We supply axis drives to one big machine builder, and every autumn they want a lower price. For the next contract they need a small AC servo motor, 200 W, for about 50,000 machines a year. It has to give 0.637 N m at 3,000 rpm all day, 1.91 N m in bursts, and run up to 6,000 rpm. Their belts pull on the shaft with 245 N at mid-length and 98 N along it, either way. Bearings should last 20,000 hours at 3,000 rpm under that. I want it made for 45 euros, because we have to give away a few percent each year.

It bolts to their existing seats: 60 mm square flange, pilot 50 h7 in a bore at least 4 mm deep, four 5.5 mm holes on a 70 mm circle with M5 cap screws from behind, and a plain 14 h6 shaft standing out 30 mm. Behind the face there's 90 mm. Only where the leads come out may it stand proud of the square, by 15 mm at most. Keep it under 1.4 kg and the rotor under 0.2 kg cm², as these axes start and stop constantly. Cogging should stay below 2% of rated torque. Their amplifier is 200 V three-phase, 2 A continuous and 6 A peak. It wants 20-bit position over one RS-485 pair, true to 2 arc minutes, from a 5 V, 0.2 A supply. Two short leads end in their keyed plugs, 4.14 mm pitch, four and six poles. Fitters carry motors by the leads, so expect pulling and twisting.

It gets hosed down: IP67 except at the shaft and plugs, -10 to 40 °C. We have machining, presses, coil winding and board assembly in house, and regular suppliers for extrusions, castings, forgings, sintered and moulded parts, rubber, springs, magnets, bearings and coatings.

**Design reasoning**

**What the belt and the amplifier ask**

The belt load settles the shaft and bearings. It acts 15 mm ahead of the face, 20.5 mm from the middle of the front bearing, and the bearings stand 51 mm apart. The front one carries 245 × 71.5 / 51 = 343 N and the rear one 98 N. Bending at the front bearing is 245 × 20.5 = 5,020 N mm, or 15 MPa in a 15 mm shaft. The 13.6 mm undercut behind the collar sees 98 × 40.5 = 3,970 N mm, or 16 MPa. Even trebled by the notch that is under 50 MPa, against some 250 in rotating bending, so plain C45 is ample.

The amplifier settles the winding. At 6,000 rpm the motor's own voltage must stay below 200 V, yet 1.91 N m must come from less than 6 A.

**A slender rotor, driven directly**

For a given torque, rotor diameter squared times length stays about constant, so inertia grows with the diameter squared. A rotor 27 mm across and 28 mm long has at most 0.115 kg cm² as a solid steel cylinder. Shaft, balance plates and bearing rings add about 0.05. A 35 mm rotor would need only 17 mm of length, but reckoned the same way it would come to about 0.24 and miss the limit.

Eight neodymium arcs sit between ribs on a laminated core, bonded and wrapped in glass tape. At 6,000 rpm each 3.8 g magnet pulls outward with about 18 N. The air gap is 0.5 mm. The magnets are crowned to R8, which with slot openings of 1.1 mm brings cogging to an estimated 1.4% of rated torque.

**Twelve wound teeth instead of one ring**

A one-piece stator ring is simpler to stamp, but a winding needle would have to pass those 1.1 mm openings, and wider ones raise the cogging. So the stator is twelve T-shaped segments, each wound in the open and then slid together. A rib on one flank locks into a groove in the next. Segments also nest better on the strip, which helps the price. The cost is precision: the closed ring must measure 55.06 to 55.09 mm, which asks for a carbide die ground to suit.

Each tooth carries 80 turns of 0.45 mm wire, four coils in series per phase. I estimate 0.47 N m/A cold and 0.44 hot. At 6,000 rpm that gives 0.47 × 628 / √3 = 170 V between lines. With 100 turns it would be 213 V, too much. Rated torque takes 0.637 / 0.44 = 1.45, say 1.5 A, and peak torque 4.3 A, to which saturation adds. With 60 turns the peak would be 5.8 A before saturation, which leaves nothing in hand.

The phase resistance is 4 × 0.67 = 2.7 ohms, so rated current makes 3 × 1.5² × 2.7 = 18 W of heat in cold copper. Alumina-filled epoxy fills the slots and covers the soldered joints of the winding, carrying heat to the frame and keeping water out.

**A housing that grips the stator and stays light**

Flange, frame and rear bracket are die-cast in A380. They weigh roughly 0.2 kg; in zinc they would add about 0.3 kg, which could use up the slack below 1.4 kg. An extruded frame needs a much cheaper die, but every step in its bore would have to be machined out. At 50,000 a year the die is the cheaper way. Bores, spigots and joint faces are machined afterwards.

The frame is heated to 180 °C, dropped over the stator and left 0.04 to 0.09 mm tight. Each 0.01 mm of grip gives nearly 1 MPa, and with a friction of 0.1 about 12 N m. Aluminium grows more than steel: 60 K of warming takes away about 0.033 mm, so the loosest pair keeps some 0.008 mm, still about 10 N m. Near 95 °C that pair would hold by its resin alone, which 1.91 N m shears by under 0.1 MPa. The tightest pair stretches the frame to 0.09 / 55 × 71,000 = 116 MPa, and A380 yields near 160: creep and the peaks at the tie bolt holes are still to be worked out.

Corner reliefs run the whole length of the body, so that M5 heads and their key get in from behind. Four M3 × 60 tie bolts pull the castings together outside the seals. Spigots of 54.98 and 50.98 mm centre them, and dowels, pressed into the frame and loose in the other two, only set the angle.

**Bearings and the way in**

The front bearing is a 6202. With thrust and up to 62 N from the wave washer it sees 0.56 × 343 + 1.8 × 160 = 480 N. At a rating of 7.65 kN that gives (7,650 / 480)³ = 4,050 million turns, or about 22,000 hours at 3,000 rpm. A slimmer 6002, rated near 5.6 kN, would last less than half as long.

The front outer ring lies behind a stamped steel cover and is fixed with retaining compound, so thrust moves the shaft by no more than that bearing's own end play. The rear 6000 floats on the wave washer and takes up growth in length. Its outer ring of 26 mm passes the 28 mm stator bore, and the 27 mm rotor passes a 30 mm opening in the flange. The balanced rotor with both bearings can therefore go in from the front, after the stator has been soldered and potted.

**Twenty bits in 15.5 mm**

A complete encoder in its own housing, typically 30 mm long, would take the motor past 90 mm and eat much of the 45 euros. A magnet on the shaft end with a sensing chip is cheap, but its errors are usually tenths of a degree. I build an optical one into the cover: a 26 mm glass disc, and one board with a reflective sensor, controller and RS-485 driver.

A 0.003 mm offset of the 11 mm track radius is already 0.9 arc minutes. No affordable fit holds that, so the disc is centred under a camera on the turning shaft and then glued. A chosen shim under its hub sets the sensor's gap to 1.4 mm. The controller stores the angle to the rotor's poles, so the hub needs no key.

**Leads that get pulled**

The power lead has four 0.5 mm² cores, one of them earth. A hexagonal ferrule crimped on its jacket is potted in a moulded block on top of the frame. The cores drop through a sleeved window; the phases are soldered to a ring-shaped connection board and the earth is screwed to the rear bracket. The encoder lead has a similar ferrule, held in a hexagonal pocket of its outlet. Spare wire lies in a loop inside the cover, so a hand can reach its plug.

O-rings of 1.2 mm cord seal both spigots and the encoder cover, a flat gasket seals the block, and squeezed grommets seal the leads.

**Small parts in large numbers**

One stamped segment shape, one moulded tooth insulator and one formed film liner serve every tooth, at both ends and on both sides. That makes 1.2 million liners and as many insulators a year, each from one set of tools. Bearings, magnets, screws, O-rings, ferrules, pins and plugs are bought.

**Building and mending it**

Teeth are wound, joined into a ring, soldered to the board and surge-tested. The hot frame goes over them, the lead block is fitted, the phases are soldered from the open rear and the stator is potted. Flange and bracket follow, then the rotor and front cover, then hub, disc, board and encoder cover. The board can be changed by removing six screws and its plug, but the new one must then be taught the angle to the rotor's poles. A burnt winding cannot be repaired, and the bonded front bearing is hard to replace.

**Check against the brief**

- Rated torque, 1.91 N m peak and 6,000 rpm: to be tested, with the temperature rise.
- Current within 2 and 6 A: about 1.5 and 4.6 A expected; to be tested.
- Shaft loads: met in bending, under 50 MPa at the notch against some 250. Thrust into the motor hangs on the press fit of the front bearing's inner ring, which is to be tested at its loosest, 0.001 mm; if it slips, the journal needs retaining compound too.
- Bearing life of 20,000 h: met by calculation for fatigue, about 22,000 h, a thin margin; the life of the grease in a warm motor is to be tested.
- Mounting face, pilot and shaft: met, though the shaft is thicker than 14 mm over its first 2 mm, inside the front cover. The cover's screw heads end 3.1 mm ahead of the face, inside the 4 mm bore.
- Length of 90 mm: met, 77.5 mm.
- Standing proud by 15 mm: met by the motor's body, 11.9 mm at the lead block; the leads need more room than that for their bends. The buyer has yet to say if he has it; if not, the encoder's outlet must point along the body.
- Mass of 1.4 kg: met, at most 1.2 kg.
- Rotor inertia of 0.2 kg cm²: met, below 0.17.
- Cogging below 2%: 1.4% estimated; to be tested.
- 20 bits over RS-485 from 5 V, 0.2 A: the encoder is laid out for it and should draw about 0.1 A; to be tested.
- Error of 2 arc minutes: to be tested; disc offset uses up to 0.9, and 0.003 mm of sideways shift in the rear bearing as much again, so that shift must be reckoned under the belt load.
- Plugs: met, four and six poles at 4.14 mm pitch.
- Pull and twist on the leads: to be tested.
- IP67 and -10 to 40 °C: to be tested, and with a hose too, as IP67 covers dust and immersion but no jets. The shaft gap is open, so a direct jet reaches a bearing that has only a shield: it must get rubber seals instead.
- 50,000 a year: the cast, stamped and moulded parts suit it.
- 45 euros: not costed; parts and hours must be added up before release, with the yearly few percent. Die casting, the built-in encoder and the shared tooth parts serve it.

design.py (build123d, millimetres) builds the pieces and their assembly, and ends with product, the parts list, where each made piece names the folder of its shop programs. Its other words: bodies: what moves as one, the first standing still; joins: how the copies of a body hold; joints: a tree, each at 0 in the pose drawn; flexible: thin and springy; cables: drawn only; order: each copy with the way it comes from, and how far; show: about six seconds of the product at work; stands: false if it is held, hung or bolted down; mounted: what a wall, door or bench holds; in_place: wound, tied or threaded where it sits; yearly: how many are made in a year; spec: the ratings, loads, sizes and flows of such a product; drives: what moves each axis; tools: tool points with their payload; tolerances: datums, sizes and fits that matter, by piece. Part 1 of 2:

FILE: design.py
"""AC servo motor: 60 mm flange, 200 W, 200 V, 12 slots, 8 poles, 20-bit optical encoder."""

import math

from build123d import *


# Stations along the axis, from the mounting face to the rear
SIDE = 60
FRAME_FRONT = 9.5
FRAME_REAR = 57
BRACKET_REAR = 62
BODY_L = 77.5
STACK_FRONT, STACK_L = 17.5, 28
STACK_REAR = STACK_FRONT + STACK_L
REAR_BEARING_AT = 52.5
SHAFT_OUT = 30
SHAFT_REAR = 65.5

# Outline of the body, and what all die castings share
RELIEF, RELIEF_R, RIDGE_R = 9.7, 4.5, 3
BODY_DRAFT, DRAFT, CORE_DRAFT = 0.6, 1.5, 2
STOCK, CAST_R = 0.5, 0.6  # stock: a side, on faces that are machined
LEAD_IN = 0.4
TIE_AT = (26, 16)  # and each quarter turn from there
TIE_L, TIE_HOLE = 60, 3.4
DOWEL_AT, DOWEL_D, DOWEL_L, DOWEL_IN = (26, -16), 3, 6, 3.5
DOWEL_SEAT, DOWEL_HOLE = 2.98, 3.3
CORED_D, CORED_DEPTH = 3, 7  # lightening holes in the ribs
ORING_CORD, GROOVE_W, GROOVE_DEPTH = 1.2, 1.5, 0.95
FRONT_SPIGOT_L, REAR_SPIGOT_L, SPIGOT_WALL, SPIGOT_LIP, SPIGOT_PLAY = 5, 4.2, 2.3, 1.4, 0.02
SPIGOT_LAND, SPIGOT_CHAMFER = 0.5, 0.3  # the land is as long as the frame's lead-in; past the groove, 2.7 and 1.9 bear in the bore

# Screws: JIS B 1188 pan heads with captive washers; d: pitch, head, head height, washer, spring washer, plain washer
SEMS = {2: (0.4, 3.5, 1.3, 4.3, 0.5, 0.3), 3: (0.5, 5.5, 2, 6, 0.7, 0.5)}
SHORT, MEDIUM, LONG = 6, 8, 12
M2_HOLE, M3_HOLE = 2.4, 3.4
NUT_AF, NUT_T = 5.5, 2.4  # ISO 4032 M3

# Front flange: the usual face of 60 mm servo motors, with a pilot 50 h7 (ISO 286) and four M5 bolts (ISO 4762) on a 70 circle
FLANGE_T, FLANGE_R = 5, 5
BOLT_CIRCLE, BOLT_HOLE = 70, 5.5
PILOT_D, PILOT_H, RECESS_D = 50, 3, 47
COVER_CIRCLE, COVER_THREAD = 42, 5.2
FRONT_BEARING = (15, 35, 11)  # 6202
FRONT_RING_D = 21.4
FRONT_BOSS_D, FRONT_BOSS_END, ROTOR_WAY = 40.5, 12.4, 30
FLANGE_WEB, FLANGE_RIB_W, FLANGE_RIB_END = 5.5, 4, 8
TIE_THREAD = 7.1

# Front cover: the wave washer pushes the front bearing against it, and there retaining compound fixes the outer ring in its seat
COVER_D, COVER_T, COVER_HOLE = 46.6, 1, 16
DISH_D, DISH_H, DISH_R = 33, 1.1, 1.2

# Frame
FRAME_L, FRAME_SIDE = FRAME_REAR - FRAME_FRONT, 59.7
STATOR_SEAT, RING_ROOM, REAR_SEAT = 55, 53, 51  # its three bores, from the front
PAD_FRONT, PAD_W, PAD_H = 40.5, 33, 29.9
WINDOW_AT, WINDOW_W, WINDOW_L = 51.7, 8.6, 3.4
PAD_THREAD = 3.7

# Rear bracket
BRACKET_T, BRACKET_SIDE, BRACKET_R = BRACKET_REAR - FRAME_REAR, 59, 2.2
BRACKET_LAND, BRACKET_LAND_AT = 5.6, -13.7  # low on one side the rim stays square
REAR_BEARING = (10, 26, 8)  # 6000
REAR_RING_D = 15.1
BALL_R, RACE_DEPTH = 2, 0.7
WAVE_GAP, WAVE_D, WAVE_BORE, WAVE_T, WAVE_PRESS = 1, 25.5, 19.5, 0.3, 0.1  # at the limits of all lengths the gap is 0.84 to 1.4, and the preload 62 to 26 N
REAR_BOSS_D, BRACKET_RECESS, HUB_WAY = 31, 0.5, 13
REGISTER_D, REGISTER_H, BASE_PILOT_H, HUB_RECESS_D, HUB_RECESS = 43, 0.8, 1.4, 20.4, 0.9  # the hub's flange runs 1.2 clear of the recess
CAP_RING_BORE = 46
EARTH_AT, EARTH_BOSS_D, EARTH_BOSS_END, EARTH_SINK_D, EARTH_SINK = (-18.7, 0), 6.4, -0.5, 6.4, 3.4  # the earth screw goes in from the rear
POST_BOSS_D, POST_BOSS_END, POST_THREAD = 5, -1.5, 5

# Stator
SLOTS, FIRST_TOOTH, SHEET_T = 12, 45, 0.5
SHEETS = round(STACK_L / SHEET_T)
STATOR_D, BORE_D = STATOR_SEAT + 0.08, 28  # outside +0.01 / -0.02, gauged on each closed ring in a clamp; one carbide die cuts all segments, and is ground to suit at its try-out
TOOTH_W, YOKE_AT, ROOT_R = 4.2, 23.6, 0.5
SHOE_W, SHOE_TIP, SHOE_ROOT = 6.2, 14.5, 15
RIB_AT, RIB_R, RIB_OUT = 26, 0.8, 0.45  # the rib's middle lies beyond the joint, so that it locks in the next segment's groove
KEYWAY_R = 0.7  # in the back of each segment, for the keys of the winding chuck and of the shrinking fixture
PEG_AT, PEG_D, PEG_L = 24.2, 1.5, 1.9
LINER_T, LINER_AT, LINER_LIP, LINER_BACK, LINER_TRIM = 0.25, 15.1, 3.7, 6.1, 0.1
LINER_OVERHANG, LINER_FLAP_AT = 2.4, 0.5  # past each end of the stack its cheeks lap the insulator's walls by 2.4, and its web wraps the cap for 2.1
CAP_T, CAP_EDGE, INSULATOR_D = 0.8, 0.6, 51.2
INNER_WALL_AT, INNER_WALL_W, INNER_WALL_H, OUTER_WALL_W, OUTER_WALL_H = 14.15, 6.4, 3, 11.4, 4.4
NOTCH_W, PIN_SEAT, WIRE_SLOT_W = 7, 3, 1  # the outer wall is lower round its two pins, and slit for the start of the wire
PIN_AT, PIN_D, PIN_L, PIN_IN, PIN_POINT, PIN_HOLE = (2, 24.5), 0.6, 5, 2, 0.2, 0.9
WIRE_D, COIL_END, PIN_TURNS = 0.46, 23.1, 2  # a layer of 0.45 wire, nested in the one below
COIL_TIERS = [(3, 15.6), (4, 16.7), (5, 18.4), (6, 20.1), (7, 21.7)]  # layers of wire, and the radius where they begin
BOARD_T = 1
RING_D, RING_BORE, RING_AT = 51.6, 31, STACK_REAR + OUTER_WALL_H
PHASE_PAD_R, PHASE_PAD, PHASE_ANGLES = 18.2, (3.4, 2), (66, 80, 94)  # each core lies flat on its pad, in line with the window
POTTING_END, POTTING_GAP = FRAME_REAR - REAR_SPIGOT_L - 0.2, 0.3  # the resin covers board, pins and joints, and stays clear of flange and bracket
NUT_SEAT, NUT_PLAY, NUT_FLOAT = (7, 8.4), 0.2, 0.3  # a tower of resin keeps the earth terminal and its nut under the screw

# Shaft and rotor
SHAFT_D, TIP_CHAMFER, STEP_AT = 14, 0.5, -2  # output end 14 h6
CENTRE_D, CENTRE_MOUTH, CENTRE_DEPTH = 2.5, 3.4, 4
COLLAR_D, CORE_SEAT, NECK_D, HUB_BORE = 19, 14, 13, 8
STUB_D = HUB_BORE - 0.01
UNDERCUT_W, UNDERCUT_DEPTH, JOURNAL_OVER, STUB_THREAD = 0.9, 0.2, 0.005, 6.2
POLES, CORE_D, CORE_BORE, POLE_RIB_W, POLE_RIB_H = 8, 21.4, CORE_SEAT - 0.02, 1.6, 0.7
KNURL_DEPTH = 0.1  # a side; the core's seat is gauged before it is knurled, and the crests that rise from it bite into the sheets
MAGNET_D, MAGNET_ARC, MAGNET_L, GLUE, ROTOR_D = 26.6, 36, STACK_L - 0.2, 0.05, 27
CROWN_R = 8  # crowned magnets under 1.1 slot openings: cogging is 1.4% of the rated torque, peak to peak
PLATE_D, PLATE_T, PLATE_BORE = 25, 1.5, CORE_SEAT - 0.08

# Encoder
ENCODER_TURN = -18  # its lead leaves this far from the top
HUB_FRONT, HUB_D, HUB_FLOOR, HUB_FLANGE_D, HUB_FLANGE_T = 61.5, 11.6, 1.5, 18, 1
SHIM = (4, 7, 0.5)  # under the hub; chosen from 0.1 to 0.9 by gauging the shaft's end from the bracket, it sets the sensor's gap to 1.4 +-0.2
DISC_AT, DISC_D, DISC_T, TRACK_R = 65.5, 26, 1, 11
DISC_BORE = HUB_D + 0.2  # room to centre the track on the turning shaft, within 0.003 or one minute of arc, before its glue is cured
BASE_BORE = 27  # it passes over the centred disc
BASE_PILOT_D = BASE_BORE - SPIGOT_PLAY
BASE_AT, BASE_D, BASE_FLOOR, BASE_WALL, BASE_H = BRACKET_REAR + REGISTER_H, 40.2, 1.4, 2.1, 6
POST_R, POST_D, POST_ANGLES = 16.2, 4.8, (35, 145, 270)
LOCATOR_R, LOCATOR_ANGLES, LOCATOR_BOSS_D, LOCATOR_D, LOCATOR_HOLE = 17, (345, 192), 3, 1.5, 1.65  # two pegs set the board on the base
BASE_PEG_L, BASE_PEG_HOLE = 1.5, 1.8  # and a third, under the first, clocks the base on the bracket
ENCODER_D, ENCODER_BORE, ENCODER_AT = 38, 8, BASE_AT + BASE_H
SOCKET_AT, SOCKET, PLUG = 9.5, (9.5, 4, 4.25), (7.5, 5.7, 2.8)  # JST GH, five poles
CAP_D, CAP_WALL, CAP_END, CAP_R, CAP_L = 47, 2.6, 3, 2.5, BODY_L - BRACKET_REAR
CAP_FLANGE_D, CAP_FLANGE_T, EAR_D, EAR_R, EAR_ANGLES = 50.4, 2.2, 5.2, 27, (33, 168, 273)
OUTLET_SEAT, OUTLET_SEAT_W, OUTLET_AT, OUTLET_THREAD = 25.6, 21.4, 8.5, 3.7
OUTLET_PITCH, OUTLET_T, OUTLET_D, OUTLET_H, OUTLET_LIP, OUTLET_HOLE = 16.4, 2.2, 12, 4.6, 1.5, 6.2
SEAL_D, SEAL_L, SEAL_SEAT, SEAL_SEAT_L = 9, 1.8, 8.2, 3.2  # the lead's grommet, and its counterbore in the cover, which squeezes its wall by a quarter

# Lead block and leads
POWER_D, SIGNAL_D, CORE_WIRE_D, SIGNAL_WIRE_D = 6.8, 6, 1.5, 0.8
BLOCK_L, BLOCK_H, FOOT_T, PLASTIC_DRAFT = 18, 12, 4.2, 1
FOOT = [(9.4, 0), (13.2, 6), (13.2, 11), (12.4, BLOCK_L)]  # half of its outline
NOSE_W, NOSE_FRONT, NOSE_R, BACK_W, BACK_T, SCALLOP_R = 13.6, 0.6, 1.5, 24.4, 3, 3
BLOCK_SCREW = (10, 10.5)
BLOCK_WALL, LEAD_H, JACKET_END, CORE_PITCH = 1.5, 5.9, 6.9, 1.7
BUSH_D, BUSH_SEAT_D, BUSH_FLANGE_D, BUSH_FLANGE_T = 8.6, 8.2, 9, 0.8  # its wall is squeezed by a fifth, and its flange lies in the resin behind the block's wall
FERRULE_AF, FERRULE_L, FERRULE_BITE, FERRULE_PLAY = 8, 3, 0.3, 0.15  # crimped to a hexagon, with a bead that sinks into the jacket
SLEEVE_WALL, SLEEVE_L = 0.4, 4.2
LUG_T, LUG_REACH, LUG_BARREL = 0.6, 9, 2.8
GASKET_W, GASKET_FRONT, GASKET_REAR, GASKET_T, GASKET_SEAT, GASKET_WEB = 15.4, 0.9, 16.5, 1, 0.8, 3
LABEL, LABEL_AT = (36, 22, 0.1), 33
PLUG_PITCH, PLUG_L = 4.14, 23.7  # Mini Universal MATE-N-LOK

UP = (Align.CENTER, Align.CENTER, Align.MIN)
DOWN = (Align.CENTER, Align.CENTER, Align.MAX)


def polar(r, angle):
    return r * math.cos(math.radians(angle)), r * math.sin(math.radians(angle))


def turned(point, angle):
    return polar(math.hypot(*point), math.degrees(math.atan2(point[1], point[0])) + angle)


def tan(angle):
    return math.tan(math.radians(angle))


def washers(d):
    return sum(SEMS[d][4:])


BOLTS = [polar(BOLT_CIRCLE / 2, 45 + 90 * k) for k in range(4)]
COVER_SCREWS = [polar(COVER_CIRCLE / 2, 90 + 120 * k) for k in range(3)]
TIES = [turned(TIE_AT, 90 * k) for k in range(4)]
SPARE_RIBS = [turned(DOWEL_AT, 90 * k) for k in (1, 2, 3)]
TEETH = [FIRST_TOOTH + 360 / SLOTS * k for k in range(SLOTS)]
PINS = [(s * PIN_AT[0], PIN_AT[1]) for s in (-1, 1)]  # start and finish
STARTS, FINISHES = [[turned(pin, a - 90) for a in TEETH] for pin in PINS]
PHASE_PADS = [polar(PHASE_PAD_R, a) for a in PHASE_ANGLES]
LOCATORS = [polar(LOCATOR_R, a) for a in LOCATOR_ANGLES]
BASE_PEG = turned(LOCATORS[0], ENCODER_TURN)
POSTS = [polar(POST_R, a) for a in POST_ANGLES]
EARS = [polar(EAR_R, a) for a in EAR_ANGLES]
BRACKET_POSTS = [turned(p, ENCODER_TURN) for p in POSTS]
BRACKET_EARS = [turned(p, ENCODER_TURN) for p in EARS]
BLOCK_SCREWS = [(s * BLOCK_SCREW[0], BLOCK_SCREW[1]) for s in (-1, 1)]
OUTLET_SCREWS = [(s * OUTLET_PITCH / 2, 0) for s in (-1, 1)]
PAD = Plane((0, PAD_H, PAD_FRONT - FRAME_FRONT), (-1, 0, 0), (0, 1, 0))  # on the frame; the lead block stands here
OUTLET = Plane((0, OUTLET_SEAT, OUTLET_AT), (-1, 0, 0), (0, 1, 0))  # on the encoder cover

# The cores U, V, W and earth: in the lead block from the jacket to the window, and in the motor from the window to their ends
CORES_ACROSS = [(k - 1.5) * CORE_PITCH for k in range(4)]
WINDOW_Y, LUG_AT = WINDOW_AT - PAD_FRONT, FRAME_REAR + EARTH_BOSS_END
BLOCK_WAYS = [[(math.copysign(CORE_PITCH / 2, x), JACKET_END, LEAD_H + rise), (across, WINDOW_Y - 1.3, LEAD_H + rise - 1.3), (x, WINDOW_Y, GASKET_SEAT)]
              for x, across, rise in zip(CORES_ACROSS, (-1.8, -CORE_PITCH / 2, CORE_PITCH / 2, 1.8), (-1, 1, 1, -1))]
MOTOR_WAYS = [[(-x, RING_ROOM / 2, WINDOW_AT), (-x, PIN_AT[1], WINDOW_AT), *rest] for x, rest in zip(CORES_ACROSS, [
    *[[(*bend, WINDOW_AT), (*pad, WINDOW_AT)] for bend, pad in zip([(4.6, 20.4), (1.9, 21), (-1, 21)], PHASE_PADS)],
    [(-5.2, 20.6, WINDOW_AT), (-11, 17.8, 52.8), (-16.5, 14.2, 54.5), (EARTH_AT[0], LUG_REACH, LUG_AT - LUG_BARREL / 2 - 0.1)]])]

# Turned contours as (radius, z), each from its free end
FRONT_SPIGOT, REAR_SPIGOT = (STATOR_SEAT - SPIGOT_PLAY) / 2, (REAR_SEAT - SPIGOT_PLAY) / 2
SPIGOT_END, SHOULDER, RING_ROOM_END = FRAME_FRONT + FRONT_SPIGOT_L, STACK_REAR - FRAME_FRONT, POTTING_END - FRAME_FRONT
PILOT = [(PILOT_D / 2 - LEAD_IN, -PILOT_H), (PILOT_D / 2, LEAD_IN - PILOT_H), (PILOT_D / 2, 0)]
FLANGE_BORE = [(RECESS_D / 2 + 0.2, -PILOT_H), (RECESS_D / 2, 0.2 - PILOT_H), (RECESS_D / 2, 0), (FRONT_BEARING[1] / 2 + LEAD_IN, 0), (FRONT_BEARING[1] / 2, LEAD_IN),
               (FRONT_BEARING[1] / 2, FRONT_BEARING[2]), (ROTOR_WAY / 2, FRONT_BEARING[2]), (ROTOR_WAY / 2, FRONT_BOSS_END)]
FLANGE_SPIGOT = [(FRONT_SPIGOT - SPIGOT_CHAMFER, SPIGOT_END), (FRONT_SPIGOT, SPIGOT_END - SPIGOT_CHAMFER), (FRONT_SPIGOT, FRAME_FRONT)]
FRAME_BORE = [(STATOR_SEAT / 2 + 0.3, 0), (STATOR_SEAT / 2, SPIGOT_LAND), (STATOR_SEAT / 2, SHOULDER), (RING_ROOM / 2, SHOULDER), (RING_ROOM / 2, RING_ROOM_END),
              (REAR_SEAT / 2, RING_ROOM_END), (REAR_SEAT / 2, FRAME_L - SPIGOT_LAND), (REAR_SEAT / 2 + 0.3, FRAME_L)]
BRACKET_SPIGOT = [(REAR_SPIGOT - SPIGOT_CHAMFER, -REAR_SPIGOT_L), (REAR_SPIGOT, SPIGOT_CHAMFER - REAR_SPIGOT_L), (REAR_SPIGOT, 0)]
BOSS_END = REAR_BEARING_AT - FRAME_REAR
BORE_FLOOR = BOSS_END + REAR_BEARING[2] + WAVE_GAP
BRACKET_END = BRACKET_T + REGISTER_H + BASE_PILOT_H
BRACKET_BORE = [(REAR_BEARING[1] / 2 + LEAD_IN, BOSS_END), (REAR_BEARING[1] / 2, BOSS_END + LEAD_IN), (REAR_BEARING[1] / 2, BORE_FLOOR), (HUB_WAY / 2, BORE_FLOOR), (HUB_WAY / 2, BRACKET_END)]
BRACKET_HOLLOW = [(HUB_RECESS_D / 2 + 0.2, BRACKET_END), (HUB_RECESS_D / 2, BRACKET_END - 0.2), (HUB_RECESS_D / 2, BRACKET_END - HUB_RECESS)]
BRACKET_BACK = [(BASE_PILOT_D / 2 - 0.3, BRACKET_END), (BASE_PILOT_D / 2, BRACKET_END - 0.3), (BASE_PILOT_D / 2, BRACKET_T + REGISTER_H), (REGISTER_D / 2 - 0.3, BRACKET_T + REGISTER_H),
                (REGISTER_D / 2, BRACKET_T + REGISTER_H - 0.3), (REGISTER_D / 2, BRACKET_T)]
CAP_RING_R = (CAP_RING_BORE + ORING_CORD) / 2
CAP_SEAT, CAP_SEAT_L = REGISTER_D + 0.1, 1.5
FRONT_JOURNAL, REAR_JOURNAL = (FRONT_BEARING[0] + JOURNAL_OVER) / 2, (REAR_BEARING[0] + JOURNAL_OVER) / 2  # k5
COLLAR_FRONT, COLLAR_REAR, JOURNAL_END = FRONT_BEARING[2], STACK_FRONT - PLATE_T, REAR_BEARING_AT + REAR_BEARING[2]
SHAFT_FRONT = [(SHAFT_D / 2 - TIP_CHAMFER, -SHAFT_OUT), (SHAFT_D / 2, TIP_CHAMFER - SHAFT_OUT), (SHAFT_D / 2, STEP_AT), (FRONT_JOURNAL, STEP_AT + 0.5),
               (FRONT_JOURNAL, COLLAR_FRONT), (COLLAR_D / 2 - 0.3, COLLAR_FRONT), (COLLAR_D / 2, COLLAR_FRONT + 0.3), (COLLAR_D / 2, COLLAR_REAR)]
SHAFT_BACK = [(STUB_D / 2 - LEAD_IN, SHAFT_REAR), (STUB_D / 2, SHAFT_REAR - LEAD_IN), (STUB_D / 2, JOURNAL_END + 0.5), (REAR_JOURNAL - 0.5, JOURNAL_END + 0.5), (REAR_JOURNAL, JOURNAL_END),
              (REAR_JOURNAL, REAR_BEARING_AT), (NECK_D / 2 - 0.3, REAR_BEARING_AT), (NECK_D / 2, REAR_BEARING_AT - 0.3), (NECK_D / 2, STACK_REAR + PLATE_T + 2), (CORE_SEAT / 2, STACK_REAR + PLATE_T + 0.5),
              (CORE_SEAT / 2, COLLAR_REAR), (COLLAR_D / 2, COLLAR_REAR)]
UNDERCUTS = [(FRONT_JOURNAL, COLLAR_FRONT - UNDERCUT_W), (CORE_SEAT / 2, COLLAR_REAR), (REAR_JOURNAL, REAR_BEARING_AT)]  # radius of the seat, and the front edge
HUB_DEPTH, HUB_SEAT = SHAFT_REAR + SHIM[2] - HUB_FRONT, DISC_AT - HUB_FRONT
HUB_L = HUB_DEPTH + HUB_FLOOR
HUB_SLEEVE = [(HUB_D / 2 - 0.3, 0), (HUB_D / 2, 0.3), (HUB_D / 2, HUB_SEAT - HUB_FLANGE_T), (HUB_FLANGE_D / 2, HUB_SEAT - HUB_FLANGE_T), (HUB_FLANGE_D / 2, HUB_SEAT)]
HUB_NOSE = [(HUB_D / 2 - 0.3, HUB_L), (HUB_D / 2, HUB_L - 0.3), (HUB_D / 2, HUB_SEAT), (HUB_FLANGE_D / 2, HUB_SEAT)]
HUB_INSIDE = [(HUB_BORE / 2 + 0.3, 0), (HUB_BORE / 2, 0.3), (HUB_BORE / 2, HUB_DEPTH), (M3_HOLE / 2, HUB_DEPTH)]
BASE_INSIDE = [(BASE_BORE / 2 + 0.2, 0), (BASE_BORE / 2, 0.2), (BASE_BORE / 2, BASE_FLOOR)]


def half_section(points):
    """A sketch to revolve about Z, from points (radius, z) or (radius, z, fillet)."""
    with BuildSketch(Plane.XZ) as sketch:
        Polygon(*[p[:2] for p in points], align=None)
        for r, z, radius in (p for p in points if len(p) == 3):
            fillet(sketch.vertices().sort_by_distance((r, z, 0))[0], radius)
    return sketch.sketch


def ring_section(inner, outer, z0, z1):
    return half_section([(inner, z0), (outer, z0), (outer, z1), (inner, z1)])


def bore_section(contour, past=2):
    """All that lies inside a bored contour, running on past both ends."""
    (r0, z0), (r1, z1) = contour[0], contour[-1]
    return half_section([(0, z0 - past), (r0, z0 - past), *contour, (r1, z1 + past), (0, z1 + past)])


def face_section(contour, past):
    """All that is turned off one end of a casting, from the axis out to beyond its corners."""
    (_, z0), (_, z1) = contour[0], contour[-1]
    return half_section([(0, z0 + past), (0, z0), *contour, (SIDE, z1), (SIDE, z0 + past)])


def tapped(d, depth):
    """The section of a blind tapped hole below z = 0: countersink, thread, a pitch and a half more of core, drill point."""
    pitch = SEMS[d][0]
    core, end = (d - pitch) / 2, depth + 1.5 * pitch + 0.1
    return [(0, 0), (d / 2 + 0.15, 0), (d / 2, -0.15), (d / 2, -depth), (core, -depth), (core, -end), (0, -end - core * tan(20))]


def blind(d, depth, chamfer=0.3):
    return [(0, 0), (d / 2 + chamfer, 0), (d / 2, -chamfer), (d / 2, -depth), (0, -depth - d / 2 * tan(20))]


def revolved(points):
    with BuildPart() as tool:
        revolve(half_section(points), Axis.Z)
    return tool.part


def cored(d, depth):
    """A tapered hole that a pin of the die leaves below z = 0."""
    return revolved([(0, 0), (d / 2, 0), (d / 2 - depth * tan(CORE_DRAFT), -depth, CAST_R), (0, -depth)])


def looking_front(z):
    """A plane at z from which holes run to the rear."""
    return Plane((0, 0, z), (1, 0, 0), (0, 0, -1))


def flipped(points):
    return [(x, -y) for x, y in points]


def body_outline(side):
    """The square with a relief for a bolt head at each corner."""
    inset = (SIDE - side) / 2
    with BuildSketch() as sketch:
        Rectangle(side, side)
        with GridLocations(SIDE, SIDE, 2, 2):
            RectangleRounded(2 * (RELIEF + inset), 2 * (RELIEF + inset), RELIEF_R + inset, mode=Mode.SUBTRACT)
        fillet([v for v in sketch.vertices() if max(abs(v.X), abs(v.Y)) > side / 2 - 0.01], RIDGE_R - inset)
    return sketch.sketch


def drafted(sketch, z0, z1, angle, neutral=0):
    """A prism that has the sketch's size at z = neutral and narrows toward +z."""
    with BuildPart() as prism:
        extrude(Pos(0, 0, z0) * sketch, z1 - z0, dir=(0, 0, 1))
        draft(prism.faces().sort_by(Axis.Z)[1:-1], Plane.XY.offset(neutral), angle)
    return prism.part


def channel(points, start, end):
    """The room that a core takes in resin."""
    with BuildPart() as room:
        with BuildLine():
            Spline(*points, tangents=(start, end))
        with BuildSketch(Plane(points[0], z_dir=start)):
            Circle(CORE_WIRE_D / 2)
        sweep()
    return room.part


def last_step(points):
    return [b - a for a, b in zip(*points[-2:])]


def cast_front_flange():
    rear, pocket_mouth = FRAME_FRONT + STOCK, FRONT_SPIGOT - SPIGOT_WALL
    lean, lip = (FRONT_BOSS_END - FLANGE_WEB) * tan(CORE_DRAFT), FRONT_SPIGOT - SPIGOT_LIP
    inner, outer, spigot = RECESS_D / 2 - STOCK, PILOT_D / 2 + STOCK, FRONT_SPIGOT + STOCK
    with BuildSketch() as plate:
        RectangleRounded(SIDE, SIDE, FLANGE_R)
    with BuildPart() as casting:
        add(drafted(plate.sketch, -STOCK, FLANGE_T, BODY_DRAFT))
        add(drafted(body_outline(SIDE), 0, rear, BODY_DRAFT))
        revolve(half_section([(inner - 2, 0), (inner - 2, -STOCK), (inner - 0.2, -STOCK, CAST_R), (inner, -PILOT_H - STOCK), (outer, -PILOT_H - STOCK), (outer + 0.2, -STOCK, CAST_R),
                              (outer + 2, -STOCK), (outer + 2, 0)]), Axis.Z)
        revolve(half_section([(0, FRAME_FRONT), (spigot + 1.2, FRAME_FRONT), (spigot + 1.2, rear), (spigot + 0.2, rear, CAST_R), (spigot, SPIGOT_END + STOCK), (lip + 0.1, SPIGOT_END + STOCK),
                              (lip, FRONT_BOSS_END + 0.6), (pocket_mouth - 0.1, FRONT_BOSS_END), (0, FRONT_BOSS_END)]), Axis.Z)
        with BuildPart(mode=Mode.SUBTRACT):  # pocket round the bearing boss, with six ribs
            revolve(half_section([(FRONT_BOSS_D / 2, FRONT_BOSS_END), (FRONT_BOSS_D / 2 + lean, FLANGE_WEB, 1), (pocket_mouth - 0.1 - lean, FLANGE_WEB, 1), (pocket_mouth - 0.1, FRONT_BOSS_END)]), Axis.Z)
            with BuildSketch(Plane.XY.offset(FLANGE_WEB)):
                with PolarLocations(COVER_CIRCLE / 2 + 1.5, 6, 90):
                    Rectangle(8, FLANGE_RIB_W)
            extrude(amount=FLANGE_RIB_END - FLANGE_WEB, taper=CORE_DRAFT, mode=Mode.SUBTRACT)
        seat, way, floor = FRONT_BEARING[1] / 2 - STOCK, ROTOR_WAY / 2 - STOCK, FRONT_BEARING[2] - STOCK
        revolve(bore_section([(seat + 0.1, -STOCK), (seat - 0.2, floor, CAST_R), (way, floor), (way - 0.1, FRONT_BOSS_END)]), Axis.Z, mode=Mode.SUBTRACT)
        with Locations((0, 0, rear)):
            with Locations(*SPARE_RIBS, DOWEL_AT):
                add(cored(CORED_D, CORED_DEPTH), mode=Mode.SUBTRACT)
            with Locations(*TIES):
                add(cored(2.5, CORED_DEPTH), mode=Mode.SUBTRACT)
    return casting.part


def make_front_flange():
    with BuildPart() as flange:
        add(cast_front_flange())
        revolve(face_section(PILOT, -2), Axis.Z, mode=Mode.SUBTRACT)
        revolve(bore_section(FLANGE_BORE), Axis.Z, mode=Mode.SUBTRACT)
        revolve(face_section(FLANGE_SPIGOT, 2), Axis.Z, mode=Mode.SUBTRACT)
        revolve(ring_section(FRONT_SPIGOT - GROOVE_DEPTH, SIDE, FRAME_FRONT + SPIGOT_LAND, FRAME_FRONT + SPIGOT_LAND + GROOVE_W), Axis.Z, mode=Mode.SUBTRACT)
        with Locations(looking_front(0)):
            with Locations(*BOLTS):
                CounterSinkHole(BOLT_HOLE / 2, BOLT_HOLE / 2 + LEAD_IN, FLANGE_T + 1, 90)
            with Locations(*flipped(COVER_SCREWS)):
                add(revolved(tapped(2, COVER_THREAD)), mode=Mode.SUBTRACT)
        with Locations((0, 0, FRAME_FRONT)):
            with Locations(*TIES):
                add(revolved(tapped(3, TIE_THREAD)), mode=Mode.SUBTRACT)
            with Locations(DOWEL_AT):
                add(revolved(blind(DOWEL_HOLE, DOWEL_IN)), mode=Mode.SUBTRACT)
    return flange.part


def cast_frame():
    front, rear, shoulder, step = -STOCK, FRAME_L + STOCK, SHOULDER - STOCK, RING_ROOM_END - STOCK
    with BuildPart() as casting:
        add(drafted(body_outline(FRAME_SIDE), front, rear, BODY_DRAFT))
        pad_l = rear - PAD.origin.Z
        with BuildSketch(PAD.offset(-1)):
            with Locations((0, pad_l / 2 + 0.5)):
                Rectangle(PAD_W, pad_l + 1)
        extrude(amount=1 + STOCK, taper=3)
        split(bisect_by=Plane.XY.offset(rear), keep=Keep.BOTTOM)
        seat, room, back = STATOR_SEAT / 2 - 0.3, RING_ROOM / 2 - 0.3, REAR_SEAT / 2 - 0.3
        revolve(bore_section([(seat, front), (seat - 0.6, shoulder), (room, shoulder + STOCK), (room - 0.2, step, CAST_R), (back - 0.3, step), (back, rear)]), Axis.Z, mode=Mode.SUBTRACT)
    return casting.part


def make_frame():
    with BuildPart() as frame:
        add(cast_frame())
        split(bisect_by=Plane.XY, keep=Keep.TOP)
        split(bisect_by=Plane.XY.offset(FRAME_L), keep=Keep.BOTTOM)
        split(bisect_by=PAD, keep=Keep.BOTTOM)
        revolve(bore_section(FRAME_BORE), Axis.Z, mode=Mode.SUBTRACT)
        with Locations(*TIES):
            Hole(TIE_HOLE / 2)
        with Locations(looking_front(0) * Pos(*flipped([DOWEL_AT])[0]), Pos(*DOWEL_AT, FRAME_L)):
            add(revolved(blind(DOWEL_SEAT, DOWEL_IN + 1, 0.2)), mode=Mode.SUBTRACT)
        with BuildSketch(PAD):
            with Locations((0, WINDOW_Y)):
                SlotOverall(WINDOW_W, WINDOW_L)
        extrude(amount=-6, mode=Mode.SUBTRACT)
        with Locations(PAD), Locations(*BLOCK_SCREWS):
            add(revolved(tapped(2, PAD_THREAD)), mode=Mode.SUBTRACT)
    return frame.part


def cast_rear_bracket():
    rear, top, end = BRACKET_T + STOCK, BRACKET_T + REGISTER_H + STOCK, BRACKET_END + STOCK
    mouth, tip = REAR_SPIGOT - SPIGOT_WALL, -REAR_SPIGOT_L - STOCK
    with BuildPart() as casting:
        add(drafted(body_outline(BRACKET_SIDE), -STOCK, rear, DRAFT))
        fillet(casting.faces().sort_by(Axis.Z)[-1].edges(), BRACKET_R)
        with BuildSketch(mode=Mode.PRIVATE) as land:
            with Locations((-BRACKET_SIDE / 2 - 0.1, BRACKET_LAND_AT)):
                RectangleRounded(2 * BRACKET_R, BRACKET_LAND, CAST_R, align=(Align.MIN, Align.CENTER))
        add(drafted(land.sketch, -STOCK, rear, DRAFT))
        register, pilot = REGISTER_D / 2 + STOCK, BASE_PILOT_D / 2 + STOCK
        revolve(half_section([(0, BRACKET_T), (register + 2, BRACKET_T), (register + 2, rear), (register + 0.1, rear, CAST_R), (register, top), (pilot + 0.1, top, CAST_R), (pilot, end), (0, end)]), Axis.Z)
        revolve(half_section([(0, 0), (0, tip), (REAR_SPIGOT + STOCK, tip), (REAR_SPIGOT + STOCK + 0.2, -STOCK, CAST_R), (REAR_SPIGOT + 2, -STOCK), (REAR_SPIGOT + 2, 0)]), Axis.Z)
        with BuildPart(mode=Mode.SUBTRACT) as pocket:  # round the bearing boss
            lean = (BRACKET_RECESS - tip) * tan(CORE_DRAFT)
            revolve(half_section([(REAR_BOSS_D / 2, tip), (mouth, tip), (mouth - lean, BRACKET_RECESS), (REAR_BOSS_D / 2 + lean, BRACKET_RECESS)]), Axis.Z)
            fillet(pocket.faces().sort_by(Axis.Z)[-1].edges(), 0.8)
            with BuildSketch(Plane.XY.offset(BRACKET_RECESS)):
                with Locations(*BRACKET_POSTS):
                    Circle(POST_BOSS_D / 2)
            extrude(amount=POST_BOSS_END - BRACKET_RECESS, taper=CORE_DRAFT, mode=Mode.SUBTRACT)
            with BuildSketch(Plane.XY.offset(BRACKET_RECESS)):
                with Locations((EARTH_AT[0] + 1, EARTH_AT[1])):
                    SlotCenterToCenter(2, EARTH_BOSS_D)
            extrude(amount=EARTH_BOSS_END - BRACKET_RECESS, taper=CORE_DRAFT, mode=Mode.SUBTRACT)
        revolve(half_section([(0, BOSS_END - STOCK), (REAR_BOSS_D / 2 - 0.05, BOSS_END - STOCK), (REAR_BOSS_D / 2, tip), (0, tip)]), Axis.Z)
        seat, way = REAR_BEARING[1] / 2 - STOCK, HUB_WAY / 2 - STOCK
        revolve(bore_section([(seat + 0.1, BOSS_END - STOCK), (seat - 0.2, BORE_FLOOR - STOCK, CAST_R), (way, BORE_FLOOR - STOCK), (way - 0.2, end)]), Axis.Z, mode=Mode.SUBTRACT)
    return casting.part


def make_rear_bracket():
    with BuildPart() as bracket:
        add(cast_rear_bracket())
        revolve(face_section([(REAR_BOSS_D / 2 + 1, BOSS_END), (REAR_BOSS_D / 2 + 1, -REAR_SPIGOT_L), *BRACKET_SPIGOT], -2), Axis.Z, mode=Mode.SUBTRACT)
        revolve(ring_section(REAR_SPIGOT - GROOVE_DEPTH, SIDE, -SPIGOT_LAND - GROOVE_W, -SPIGOT_LAND), Axis.Z, mode=Mode.SUBTRACT)
        revolve(bore_section(BRACKET_BORE), Axis.Z, mode=Mode.SUBTRACT)
        revolve(face_section(BRACKET_BACK, 2), Axis.Z, mode=Mode.SUBTRACT)
        revolve(half_section([(0, BRACKET_END), *BRACKET_HOLLOW, (0, BRACKET_END - HUB_RECESS)]), Axis.Z, mode=Mode.SUBTRACT)
        revolve(ring_section(CAP_RING_R - GROOVE_W / 2, CAP_RING_R + GROOVE_W / 2, BRACKET_T - GROOVE_DEPTH, BRACKET_T + 1), Axis.Z, mode=Mode.SUBTRACT)
        with Locations(*TIES):
            Hole(TIE_HOLE / 2)
        with Locations(*BRACKET_EARS):
            Hole(1)  # M2
        with Locations((*EARTH_AT, BRACKET_T + REGISTER_H)):
            CounterBoreHole(M3_HOLE / 2, EARTH_SINK_D / 2, EARTH_SINK, BRACKET_T + REGISTER_H - EARTH_BOSS_END)
        with Locations((*BASE_PEG, BRACKET_T + REGISTER_H)):
            add(revolved(blind(BASE_PEG_HOLE, BASE_PEG_L + 0.5, 0.2)), mode=Mode.SUBTRACT)
        with Locations(*[(x, y, BRACKET_T + REGISTER_H) for x, y in BRACKET_POSTS]):
            add(revolved(tapped(2, POST_THREAD)), mode=Mode.SUBTRACT)
        with Locations(looking_front(0)), Locations(*flipped([DOWEL_AT])):
            add(revolved(blind(DOWEL_HOLE, DOWEL_IN - 0.4)), mode=Mode.SUBTRACT)
    return bracket.part


def cover_section(bore, outside):
    """The front cover's sheet: a flat rim, two equal bends, and the raised middle."""
    outer = DISH_R + COVER_T
    sweep_angle = math.degrees(math.acos(1 - DISH_H / (DISH_R + outer)))
    foot, top = DISH_D / 2, DISH_D / 2 - (DISH_R + outer) * math.sin(math.radians(sweep_angle))
    with BuildSketch(Plane.XZ) as sketch:
        with BuildLine():
            for z, low, high in ((0, outer, DISH_R), (COVER_T, DISH_R, outer)):
                Line((outside / 2, z), (foot, z))
                CenterArc((foot, outer), low, 270, -sweep_angle)
                CenterArc((top, DISH_H - DISH_R), high, 90, -sweep_angle)
                Line((top, DISH_H + z), (bore / 2, DISH_H + z))
            Line((outside / 2, 0), (outside / 2, COVER_T))
            Line((bore / 2, DISH_H), (bore / 2, DISH_H + COVER_T))
        make_face()
    return sketch.sketch


def make_front_cover():
    with BuildPart() as cover:
        revolve(cover_section(COVER_HOLE, COVER_D), Axis.Z)
        with Locations(*COVER_SCREWS):
            Hole(M2_HOLE / 2, depth=2 * COVER_T)
    return cover.part


def segment_corners():
    """The stator segment's corners, with its tooth pointing to -y: shoe tip, shoe, tooth, root, yoke."""
    shoe, tooth = SHOE_W / 2, TOOTH_W / 2
    return [(shoe, math.sqrt((BORE_D / 2) ** 2 - shoe**2)), (shoe, SHOE_TIP), (tooth, SHOE_ROOT), (tooth, YOKE_AT), (YOKE_AT * tan(180 / SLOTS), YOKE_AT), polar(STATOR_D / 2, 90 - 180 / SLOTS)]


def segment_outline():
    right = segment_corners()
    left = [(-x, y) for x, y in right]
    with BuildSketch() as outline:
        with BuildLine():
            Polyline(*right)
            ThreePointArc(right[-1], (0, STATOR_D / 2), left[-1])
            Polyline(*left)
            ThreePointArc(left[0], (0, BORE_D / 2), right[0])
        make_face()
        fillet([v for v in outline.vertices() if abs(abs(v.X) - TOOTH_W / 2) < 0.01], ROOT_R)
    return outline.sketch


def make_stator_lamination():
    rib, groove = [turned((RIB_AT, RIB_OUT), 90 + s * 180 / SLOTS) for s in (1, -1)]
    with BuildPart() as lamination:
        with BuildSketch():
            add(segment_outline())
            with Locations(rib):
                Circle(RIB_R - 0.01)
            with Locations(groove):
                Circle(RIB_R, mode=Mode.SUBTRACT)
            with Locations((0, STATOR_D / 2)):
                Circle(KEYWAY_R, mode=Mode.SUBTRACT)
            with Locations((0, PEG_AT)):
                Circle(PEG_D / 2, mode=Mode.SUBTRACT)
        extrude(amount=SHEET_T)
    return lamination.part


def tooth_outline(build):
    """Round the tooth and its two caps, so far out."""
    with BuildSketch() as outline:
        RectangleRounded(TOOTH_W + 2 * build, STACK_L + 2 * (CAP_T + build), CAP_EDGE + build)
    return outline.sketch


def winding_room(inset, start):
    """All that lies beside the tooth from x = start on, within the liner's back (inset 0) or its face (inset its thickness)."""
    cheeks = [(x, y + way * (inset + (tip - x) * tan(DRAFT))) for y, way, tip, ends in ((LINER_AT, 1, LINER_LIP, 1), (YOKE_AT, -1, LINER_BACK, -1)) for x in (start, LINER_BACK + 1)[::ends]]
    with BuildPart() as room:
        with BuildSketch():
            Polygon(*cheeks, align=None)
        extrude(amount=STACK_L / 2 + 2 * LINER_OVERHANG, both=True)
        with BuildSketch(Plane.XZ):
            add(tooth_outline(inset))
        extrude(amount=-SIDE / 2, mode=Mode.SUBTRACT)
        round_tooth = [e for e in room.edges() if e.bounding_box().max.X < TOOTH_W and abs(e.center().Z) < STACK_L / 2 + LINER_OVERHANG]
        fillet([e for e in round_tooth if e.bounding_box().size.Y < 1], ROOT_R - inset)
    return room.part


def make_slot_liner():
    """Half a bobbin, pushed on from the side over tooth and insulators. One shape for both flanks: the second is turned end for end."""
    with BuildPart() as liner:
        add(winding_room(0, 0))
        add(winding_room(LINER_T, -1), mode=Mode.SUBTRACT)
        with BuildSketch():
            with Locations((LINER_FLAP_AT, LINER_AT - 1)):
                Rectangle(LINER_LIP - LINER_FLAP_AT, YOKE_AT - LINER_AT, align=Align.MIN)
            with Locations((LINER_FLAP_AT, YOKE_AT - 2)):
                Rectangle(LINER_BACK - LINER_FLAP_AT, 3, align=Align.MIN)
        extrude(amount=STACK_L / 2 + LINER_OVERHANG, both=True, mode=Mode.INTERSECT)
    return liner.part


def outer_wall_outline():
    with BuildSketch() as outline:
        Circle(INSULATOR_D / 2)
        with Locations((0, YOKE_AT)):
            Rectangle(OUTER_WALL_W, 5, align=(Align.CENTER, Align.MIN), mode=Mode.INTERSECT)
    return outline.sketch


def wall_cuts():
    """The notch round the pins and the slit for the wire, seen along the tooth."""
    with BuildSketch(Plane.XZ.offset(1 - YOKE_AT)) as cuts:
        for width, floor in ((NOTCH_W, PIN_SEAT), (WIRE_SLOT_W, CAP_T + LINER_T)):
            flare = (OUTER_WALL_H + 1 - floor) * tan(PLASTIC_DRAFT)
            Polygon((-width / 2, floor), (width / 2, floor), (width / 2 + flare, OUTER_WALL_H + 1), (-width / 2 - flare, OUTER_WALL_H + 1), align=None)
    return cuts.sketch


def make_tooth_insulator():
    """One shape for both ends of a tooth; the rear one gets the pins, and its outer wall carries the connection board."""
    with BuildPart() as insulator:
        with BuildSketch(Plane.XZ.offset(-INNER_WALL_AT - 0.5)) as cap:
            Rectangle(TOOTH_W, CAP_T, align=(Align.CENTER, Align.MIN))
            fillet(cap.vertices().group_by(Axis.Y)[-1], CAP_EDGE)
        extrude(amount=INNER_WALL_AT - YOKE_AT)
        with BuildSketch():
            with Locations((0, INNER_WALL_AT)):
                Rectangle(INNER_WALL_W, LINER_AT - INNER_WALL_AT, align=(Align.CENTER, Align.MIN))
        extrude(amount=INNER_WALL_H, taper=PLASTIC_DRAFT)
        extrude(outer_wall_outline(), amount=OUTER_WALL_H, taper=PLASTIC_DRAFT)
        extrude(wall_cuts(), amount=4, dir=(0, 1, 0), mode=Mode.SUBTRACT)
        with Locations(*[(*pin, PIN_SEAT) for pin in PINS]):
            Cylinder((PIN_D - 0.01) / 2, PIN_IN, align=DOWN, mode=Mode.SUBTRACT)
        with Locations((0, PEG_AT)):
            Cylinder(PEG_D / 2 - 0.06, PEG_L, align=DOWN)  # locates; the winding holds
        chamfer(insulator.faces().sort_by(Axis.Z)[0].edges(), 0.3)
    return insulator.part


def make_terminal_pin():
    with BuildPart() as pin:
        Cylinder(PIN_D / 2, PIN_L, align=UP)
        chamfer(pin.edges().filter_by(GeomType.CIRCLE), PIN_POINT)
    return pin.part


def coil_ends():
    """The start leaves the first layer through the wall's slit, and the finish the last layer through its notch; each is wound round its pin. z = 0 is the stack's end."""
    (start, y), (finish, _) = PINS
    first, wrap, r = CAP_T + LINER_T + WIRE_D / 2 + 0.05, PIN_SEAT + WIRE_D, WIRE_D / 2 - 0.01
    with BuildPart() as ends:
        for points in ([(0, COIL_END - WIRE_D, first), (0, y, first), (0, y, wrap), (start + PIN_D / 2 + r, y, wrap)], [(finish, COIL_END - WIRE_D, wrap), (finish, y - PIN_D / 2 - r, wrap)]):
            with BuildLine():
                FilletPolyline(*points, radius=WIRE_D) if len(points) > 2 else Line(*points)
            with BuildSketch(Plane(points[0], z_dir=(0, 1, 0))):
                Circle(r)
            sweep()
        with Locations(*[(*pin, PIN_SEAT) for pin in PINS]):
            Cylinder(PIN_D / 2 + WIRE_D, PIN_TURNS * WIRE_D, align=UP)
            Cylinder(PIN_D / 2 + 0.02, PIN_TURNS * WIRE_D, align=UP, mode=Mode.SUBTRACT)
    return ends.part


def make_coil():
    """80 turns in seven layers."""
    with BuildPart() as coil:
        for layers, begin in COIL_TIERS:
            with BuildSketch(Plane.XZ.offset(-begin)):
                add(tooth_outline(LINER_T + layers * WIRE_D))
                add(tooth_outline(LINER_T), mode=Mode.SUBTRACT)
            extrude(amount=begin - COIL_END)
        add(Pos(0, 0, STACK_L / 2) * coil_ends())
    return coil.part


def segment_room():
    """The room that one wound segment takes; z = 0 is the middle of the stack."""
    half, bore, lip, back, shoe = STACK_L / 2, BORE_D / 2, LINER_AT + LINER_T + 0.1, YOKE_AT - LINER_T - 0.15, SHOE_W / 2
    leg, overhang = LINER_BACK + LINER_TRIM, LINER_OVERHANG + LINER_TRIM
    iron = [(shoe, bore - 1), (shoe, SHOE_ROOT - 0.2), (LINER_LIP, SHOE_ROOT - 0.2), (LINER_LIP, lip), (TOOTH_W / 2 + 1, lip), (TOOTH_W / 2 + 1, back), (leg, back), (leg, YOKE_AT),
            (OUTER_WALL_W, YOKE_AT), (OUTER_WALL_W, SIDE / 2)]
    with BuildPart() as room:
        with BuildSketch():
            Polygon(*iron, *[(-x, y) for x, y in iron[::-1]], align=None)
            Polygon((0, 0), polar(SIDE, 89.5 - 180 / SLOTS), polar(SIDE, 90.5 + 180 / SLOTS), align=None, mode=Mode.INTERSECT)
        extrude(amount=half, both=True)
        for layers, begin in [(COIL_TIERS[0][0], lip), *COIL_TIERS[1:]]:
            with BuildSketch(Plane.XZ.offset(-begin)):
                add(tooth_outline(LINER_T + layers * WIRE_D))
            extrude(amount=begin - back)
        for y0, y1, width, height in ((bore - 1, lip, INNER_WALL_W, INNER_WALL_H), (SHOE_ROOT - 0.2, lip, 2 * LINER_LIP, overhang), (back, YOKE_AT, 2 * leg, overhang),
                                      (back, YOKE_AT, OUTER_WALL_W, OUTER_WALL_H)):
            with Locations((0, y0)):
                Box(width, y1 - y0, 2 * (half + height), align=(Align.CENTER, Align.MIN, Align.CENTER))
        extrude(outer_wall_outline(), amount=half + OUTER_WALL_H, both=True)
        with Locations(*[(*pin, half + PIN_SEAT - PIN_IN) for pin in PINS]):
            Cylinder(PIN_D / 2, PIN_L, align=UP)
    return room.part


def make_stator_potting():
    """Resin fills the slots and covers the coil ends, the connection board and every live joint; z = 0 is the mounting face."""
    front, bore, nose, step = STACK_FRONT - OUTER_WALL_H, BORE_D / 2 + 0.1, FRONT_SPIGOT - SPIGOT_LIP - POTTING_GAP, SPIGOT_END + POTTING_GAP
    boss, below_boss = REAR_BOSS_D / 2 + POTTING_GAP + 0.1, REAR_BEARING_AT - 2 * POTTING_GAP
    floor, top, segment = LUG_AT - LUG_T - NUT_T - NUT_FLOAT, LUG_AT - 0.2, segment_room()
    with BuildPart() as potting:
        revolve(half_section([(bore, front), (nose, front), (nose, step), (STATOR_SEAT / 2, step), (STATOR_SEAT / 2, STACK_REAR), (RING_ROOM / 2, STACK_REAR), (RING_ROOM / 2, POTTING_END),
                              (boss, POTTING_END), (boss, below_boss), (bore, below_boss)]), Axis.Z)
        with BuildSketch(Plane.XY.offset(POTTING_END)):
            with Locations((EARTH_AT[0] - 0.5, EARTH_AT[1])):
                Rectangle(*NUT_SEAT)
            Circle(REAR_SPIGOT - SPIGOT_WALL - 2 * POTTING_GAP, mode=Mode.INTERSECT)
            Circle(boss, mode=Mode.SUBTRACT)
        extrude(amount=top - POTTING_END)
        with BuildSketch(Plane.XY.offset(floor)):
            with Locations(EARTH_AT):
                RegularPolygon((NUT_AF + NUT_PLAY) / 2, 6, major_radius=False, rotation=30)
        extrude(amount=top - floor, mode=Mode.SUBTRACT)
        with Locations((*EARTH_AT, floor)):
            Cylinder(M3_HOLE / 2, 1.2, align=DOWN, mode=Mode.SUBTRACT)  # for the screw's tip
        with Locations((*EARTH_AT, floor + NUT_T - NUT_FLOAT)):
            Box(LUG_BARREL, LUG_REACH, LUG_BARREL, align=(Align.CENTER, Align.MIN, Align.MIN), mode=Mode.SUBTRACT)  # for the terminal's tongue
        for a in TEETH:
            add(Location((0, 0, STACK_FRONT + STACK_L / 2), (0, 0, a - 90)) * segment, mode=Mode.SUBTRACT)
        revolve(ring_section(RING_BORE / 2, RING_D / 2, RING_AT, RING_AT + BOARD_T), Axis.Z, mode=Mode.SUBTRACT)
        with BuildSketch(Plane((0, PAD_H + 0.3 - SLEEVE_L, WINDOW_AT), (1, 0, 0), (0, 1, 0))):
            SlotOverall(WINDOW_W, WINDOW_L)
        extrude(amount=SLEEVE_L, mode=Mode.SUBTRACT)
        for points in MOTOR_WAYS:
            add(channel(points, (0, -1, 0), last_step(points)), mode=Mode.SUBTRACT)
    return potting.part


def make_connection_board():
    with BuildPart() as board:
        with BuildSketch():
            Circle(RING_D / 2)
            Circle(RING_BORE / 2, mode=Mode.SUBTRACT)
            with Locations(*STARTS, *FINISHES):
                Circle(PIN_HOLE / 2, mode=Mode.SUBTRACT)
        extrude(amount=BOARD_T)
    return board.part

def make_shaft():
    with BuildPart() as shaft:
        revolve(half_section([(0, -SHAFT_OUT), *SHAFT_FRONT, *SHAFT_BACK[-2::-1], (0, SHAFT_REAR)]), Axis.Z)
        for r, z in UNDERCUTS:
            revolve(ring_section(r - UNDERCUT_DEPTH, r + 1, z, z + UNDERCUT_W), Axis.Z, mode=Mode.SUBTRACT)
        with Locations(looking_front(-SHAFT_OUT)):
            mouth = (CENTRE_MOUTH - CENTRE_D) / 2 / tan(30)
            add(revolved([(0, 0), (CENTRE_MOUTH / 2, 0), (CENTRE_D / 2, -mouth), *blind(CENTRE_D, CENTRE_DEPTH)[-2:]]), mode=Mode.SUBTRACT)
        with Locations((0, 0, SHAFT_REAR)):
            add(revolved(tapped(3, STUB_THREAD)), mode=Mode.SUBTRACT)
            Cone(0, 2, 2 / tan(30), align=DOWN, mode=Mode.SUBTRACT)  # second centre
    return shaft.part


def make_rotor_lamination():
    with BuildPart() as lamination:
        with BuildSketch():
            Circle(CORE_D / 2)
            with PolarLocations(CORE_D / 2, POLES, 180 / POLES):
                RectangleRounded(2 * POLE_RIB_H, POLE_RIB_W, 0.25)
            Circle(CORE_BORE / 2, mode=Mode.SUBTRACT)
        extrude(amount=SHEET_T)
    return lamination.part


def make_balance_plate():
    with BuildPart() as plate:
        Cylinder(PLATE_D / 2, PLATE_T, align=UP)
        Hole(PLATE_BORE / 2)
    return plate.part


def magnet_outline():
    with BuildSketch() as outline:
        with Locations((MAGNET_D / 2 - CROWN_R, 0)):
            Circle(CROWN_R)
        Polygon((0, 0), polar(MAGNET_D, -MAGNET_ARC / 2), polar(MAGNET_D, MAGNET_ARC / 2), align=None, mode=Mode.INTERSECT)
        Circle(CORE_D / 2 + GLUE, mode=Mode.SUBTRACT)
    return outline.sketch


def make_magnet():
    with BuildPart() as magnet:
        extrude(magnet_outline(), amount=MAGNET_L / 2, both=True)
    return magnet.part


def make_magnet_wrap():
    """The tape runs over the crowns, and its resin fills the valleys between them."""
    with BuildPart() as wrap:
        with BuildSketch():
            Circle(ROTOR_D / 2)
            with PolarLocations(MAGNET_D / 2 - CROWN_R, POLES):
                Circle(CROWN_R, mode=Mode.SUBTRACT)
            Circle(CORE_D / 2, mode=Mode.SUBTRACT)
        extrude(amount=STACK_L)
    return wrap.part


def make_ring(bore, outside, width):
    with BuildPart() as ring:
        Cylinder(outside / 2, width, align=UP)
        Hole(bore / 2)
    return ring.part


def make_inner_ring(bearing, inner_ring):
    bore, _, width = bearing
    with BuildPart() as ring:
        Cylinder(inner_ring / 2, width, align=UP)
        Hole(bore / 2)
        with Locations((0, 0, width / 2)):
            Torus(inner_ring / 2 + BALL_R - RACE_DEPTH, BALL_R + 0.03, mode=Mode.SUBTRACT)
    return ring.part


def make_outer_ring(bearing, inner_ring):
    """Outer ring, row of balls and shields as one solid"""
    _, outside, width = bearing
    with BuildPart() as ring:
        Cylinder(outside / 2, width, align=UP)
        Hole(inner_ring / 2 + 0.2)
        with Locations((0, 0, 0), (0, 0, width)):
            Cylinder((outside - (outside - inner_ring) * 0.4) / 2, 0.6, mode=Mode.SUBTRACT)
        with Locations((0, 0, width / 2)):
            Torus(inner_ring / 2 + BALL_R - RACE_DEPTH, BALL_R)
    return ring.part


def make_wave_washer():
    rise = (WAVE_GAP - WAVE_T) / 2 + WAVE_PRESS
    rims = [Edge.make_spline([Vector(*polar(d / 2, a), (WAVE_GAP - WAVE_T) / 2 + rise * math.cos(math.radians(3 * a))) for a in range(0, 360, 15)], periodic=True) for d in (WAVE_BORE, WAVE_D)]
    with BuildPart() as washer:
        add(Solid.extrude(Face.make_surface_from_curves(*rims), (0, 0, WAVE_T)))
    return washer.part


def make_encoder_hub():
    with BuildPart() as hub:
        revolve(half_section([*HUB_SLEEVE, *HUB_NOSE[-2::-1], (M3_HOLE / 2, HUB_L), *HUB_INSIDE[::-1]]), Axis.Z)
    return hub.part


def cast_encoder_base():
    outside, inside, lip = BASE_D / 2, BASE_D / 2 - BASE_WALL, ENCODER_D / 2 + 0.2
    lean, bore = BASE_H * tan(DRAFT), BASE_BORE / 2 - 0.3
    with BuildPart() as casting:
        revolve(half_section([(bore, 0), (outside + lean, 0), (outside, BASE_H + BOARD_T), (lip + 0.2, BASE_H + BOARD_T), (lip, BASE_H + BOARD_T - 0.3), (lip, BASE_H), (inside + lean, BASE_H),
                              (inside, BASE_FLOOR, 0.6), (bore + 0.05, BASE_FLOOR)]), Axis.Z)
        with BuildSketch():
            with Locations(*POSTS):
                Circle(POST_D / 2 + lean)
            with Locations(*LOCATORS):
                Circle(LOCATOR_BOSS_D / 2 + lean)
        extrude(amount=BASE_H, taper=DRAFT)
        with Locations(*POSTS):
            Cone(M2_HOLE / 2, M2_HOLE / 2 + lean, BASE_H, align=UP, mode=Mode.SUBTRACT)
        peg = revolved([(0, 0), (LOCATOR_D / 2, 0), (LOCATOR_D / 2, BASE_PEG_L - 0.3), (LOCATOR_D / 2 - 0.3, BASE_PEG_L), (0, BASE_PEG_L)])
        with Locations(*[(*p, BASE_H) for p in LOCATORS], looking_front(0) * Pos(*flipped(LOCATORS)[0])):
            add(peg)
    return casting.part


def make_encoder_base():
    with BuildPart() as base:
        add(cast_encoder_base())
        revolve(bore_section(BASE_INSIDE), Axis.Z, mode=Mode.SUBTRACT)
    return base.part


def make_encoder_board():
    with BuildPart() as board:
        with BuildSketch():
            Circle(ENCODER_D / 2)
            Circle(ENCODER_BORE / 2, mode=Mode.SUBTRACT)
            with Locations(*POSTS):
                Circle(M2_HOLE / 2, mode=Mode.SUBTRACT)
            with Locations(*LOCATORS):
                Circle(LOCATOR_HOLE / 2, mode=Mode.SUBTRACT)
        extrude(amount=BOARD_T)
    return board.part


def make_board_socket():
    with BuildPart() as socket:
        Box(*SOCKET, align=UP)
        with Locations((0, 0.5, 0.6)):
            Box(PLUG[0], SOCKET[1], PLUG[2], align=UP, mode=Mode.SUBTRACT)
        with Locations((0, 0.2, 1)):
            Box(3.2, 1.6, SOCKET[2], align=UP, mode=Mode.SUBTRACT)  # window for the latch
        with Locations((-2.5, 1, 1)):
            Box(0.8, SOCKET[1], PLUG[2], align=UP, mode=Mode.SUBTRACT)  # keyway
    return socket.part


def make_board_plug():
    """Its origin is the socket's."""
    floor = 0.5 - SOCKET[1] / 2
    with BuildPart() as plug:
        with Locations((0, floor + PLUG[1] / 2, 0.6)):
            Box(*PLUG, align=UP)
        with BuildSketch(Plane.YZ):
            Polygon((-0.4, 0.6 + PLUG[2]), (1, 0.6 + PLUG[2]), (1, 1 + PLUG[2]), align=None)  # latch
        extrude(amount=1.5, both=True)
        with Locations((-2.5, 1.5, 0.6 + PLUG[2])):
            Box(0.6, SOCKET[1], 0.3, align=UP)  # key
    return plug.part


def cast_encoder_cover():
    inside, height = CAP_D / 2 - CAP_WALL, CAP_L - CAP_END
    with BuildSketch() as rim:
        Circle(CAP_FLANGE_D / 2)
        for a in EAR_ANGLES:
            with Locations(polar(EAR_R - 2, a)):
                SlotCenterToCenter(4, EAR_D, rotation=a)
    with BuildSketch() as wall:
        Circle(CAP_D / 2)
        Rectangle(OUTLET_SEAT_W + 1, OUTLET_SEAT + 0.7, align=(Align.CENTER, Align.MIN))
        fillet([v for v in wall.vertices() if abs(abs(v.X) - OUTLET_SEAT_W / 2 - 0.5) < 0.01], 2)
    with BuildPart() as casting:
        add(drafted(wall.sketch, -STOCK, CAP_L, DRAFT))
        fillet(casting.faces().sort_by(Axis.Z)[-1].edges(), CAP_R - 1)
        add(drafted(rim.sketch, -STOCK, CAP_FLANGE_T, CORE_DRAFT))
        with BuildPart(mode=Mode.SUBTRACT) as room:
            with Locations((0, 0, -STOCK)):
                Cone(inside, inside - (height + STOCK) * tan(CORE_DRAFT), height + STOCK, align=UP)
            fillet(room.faces().sort_by(Axis.Z)[-1].edges(), 1)
    return casting.part
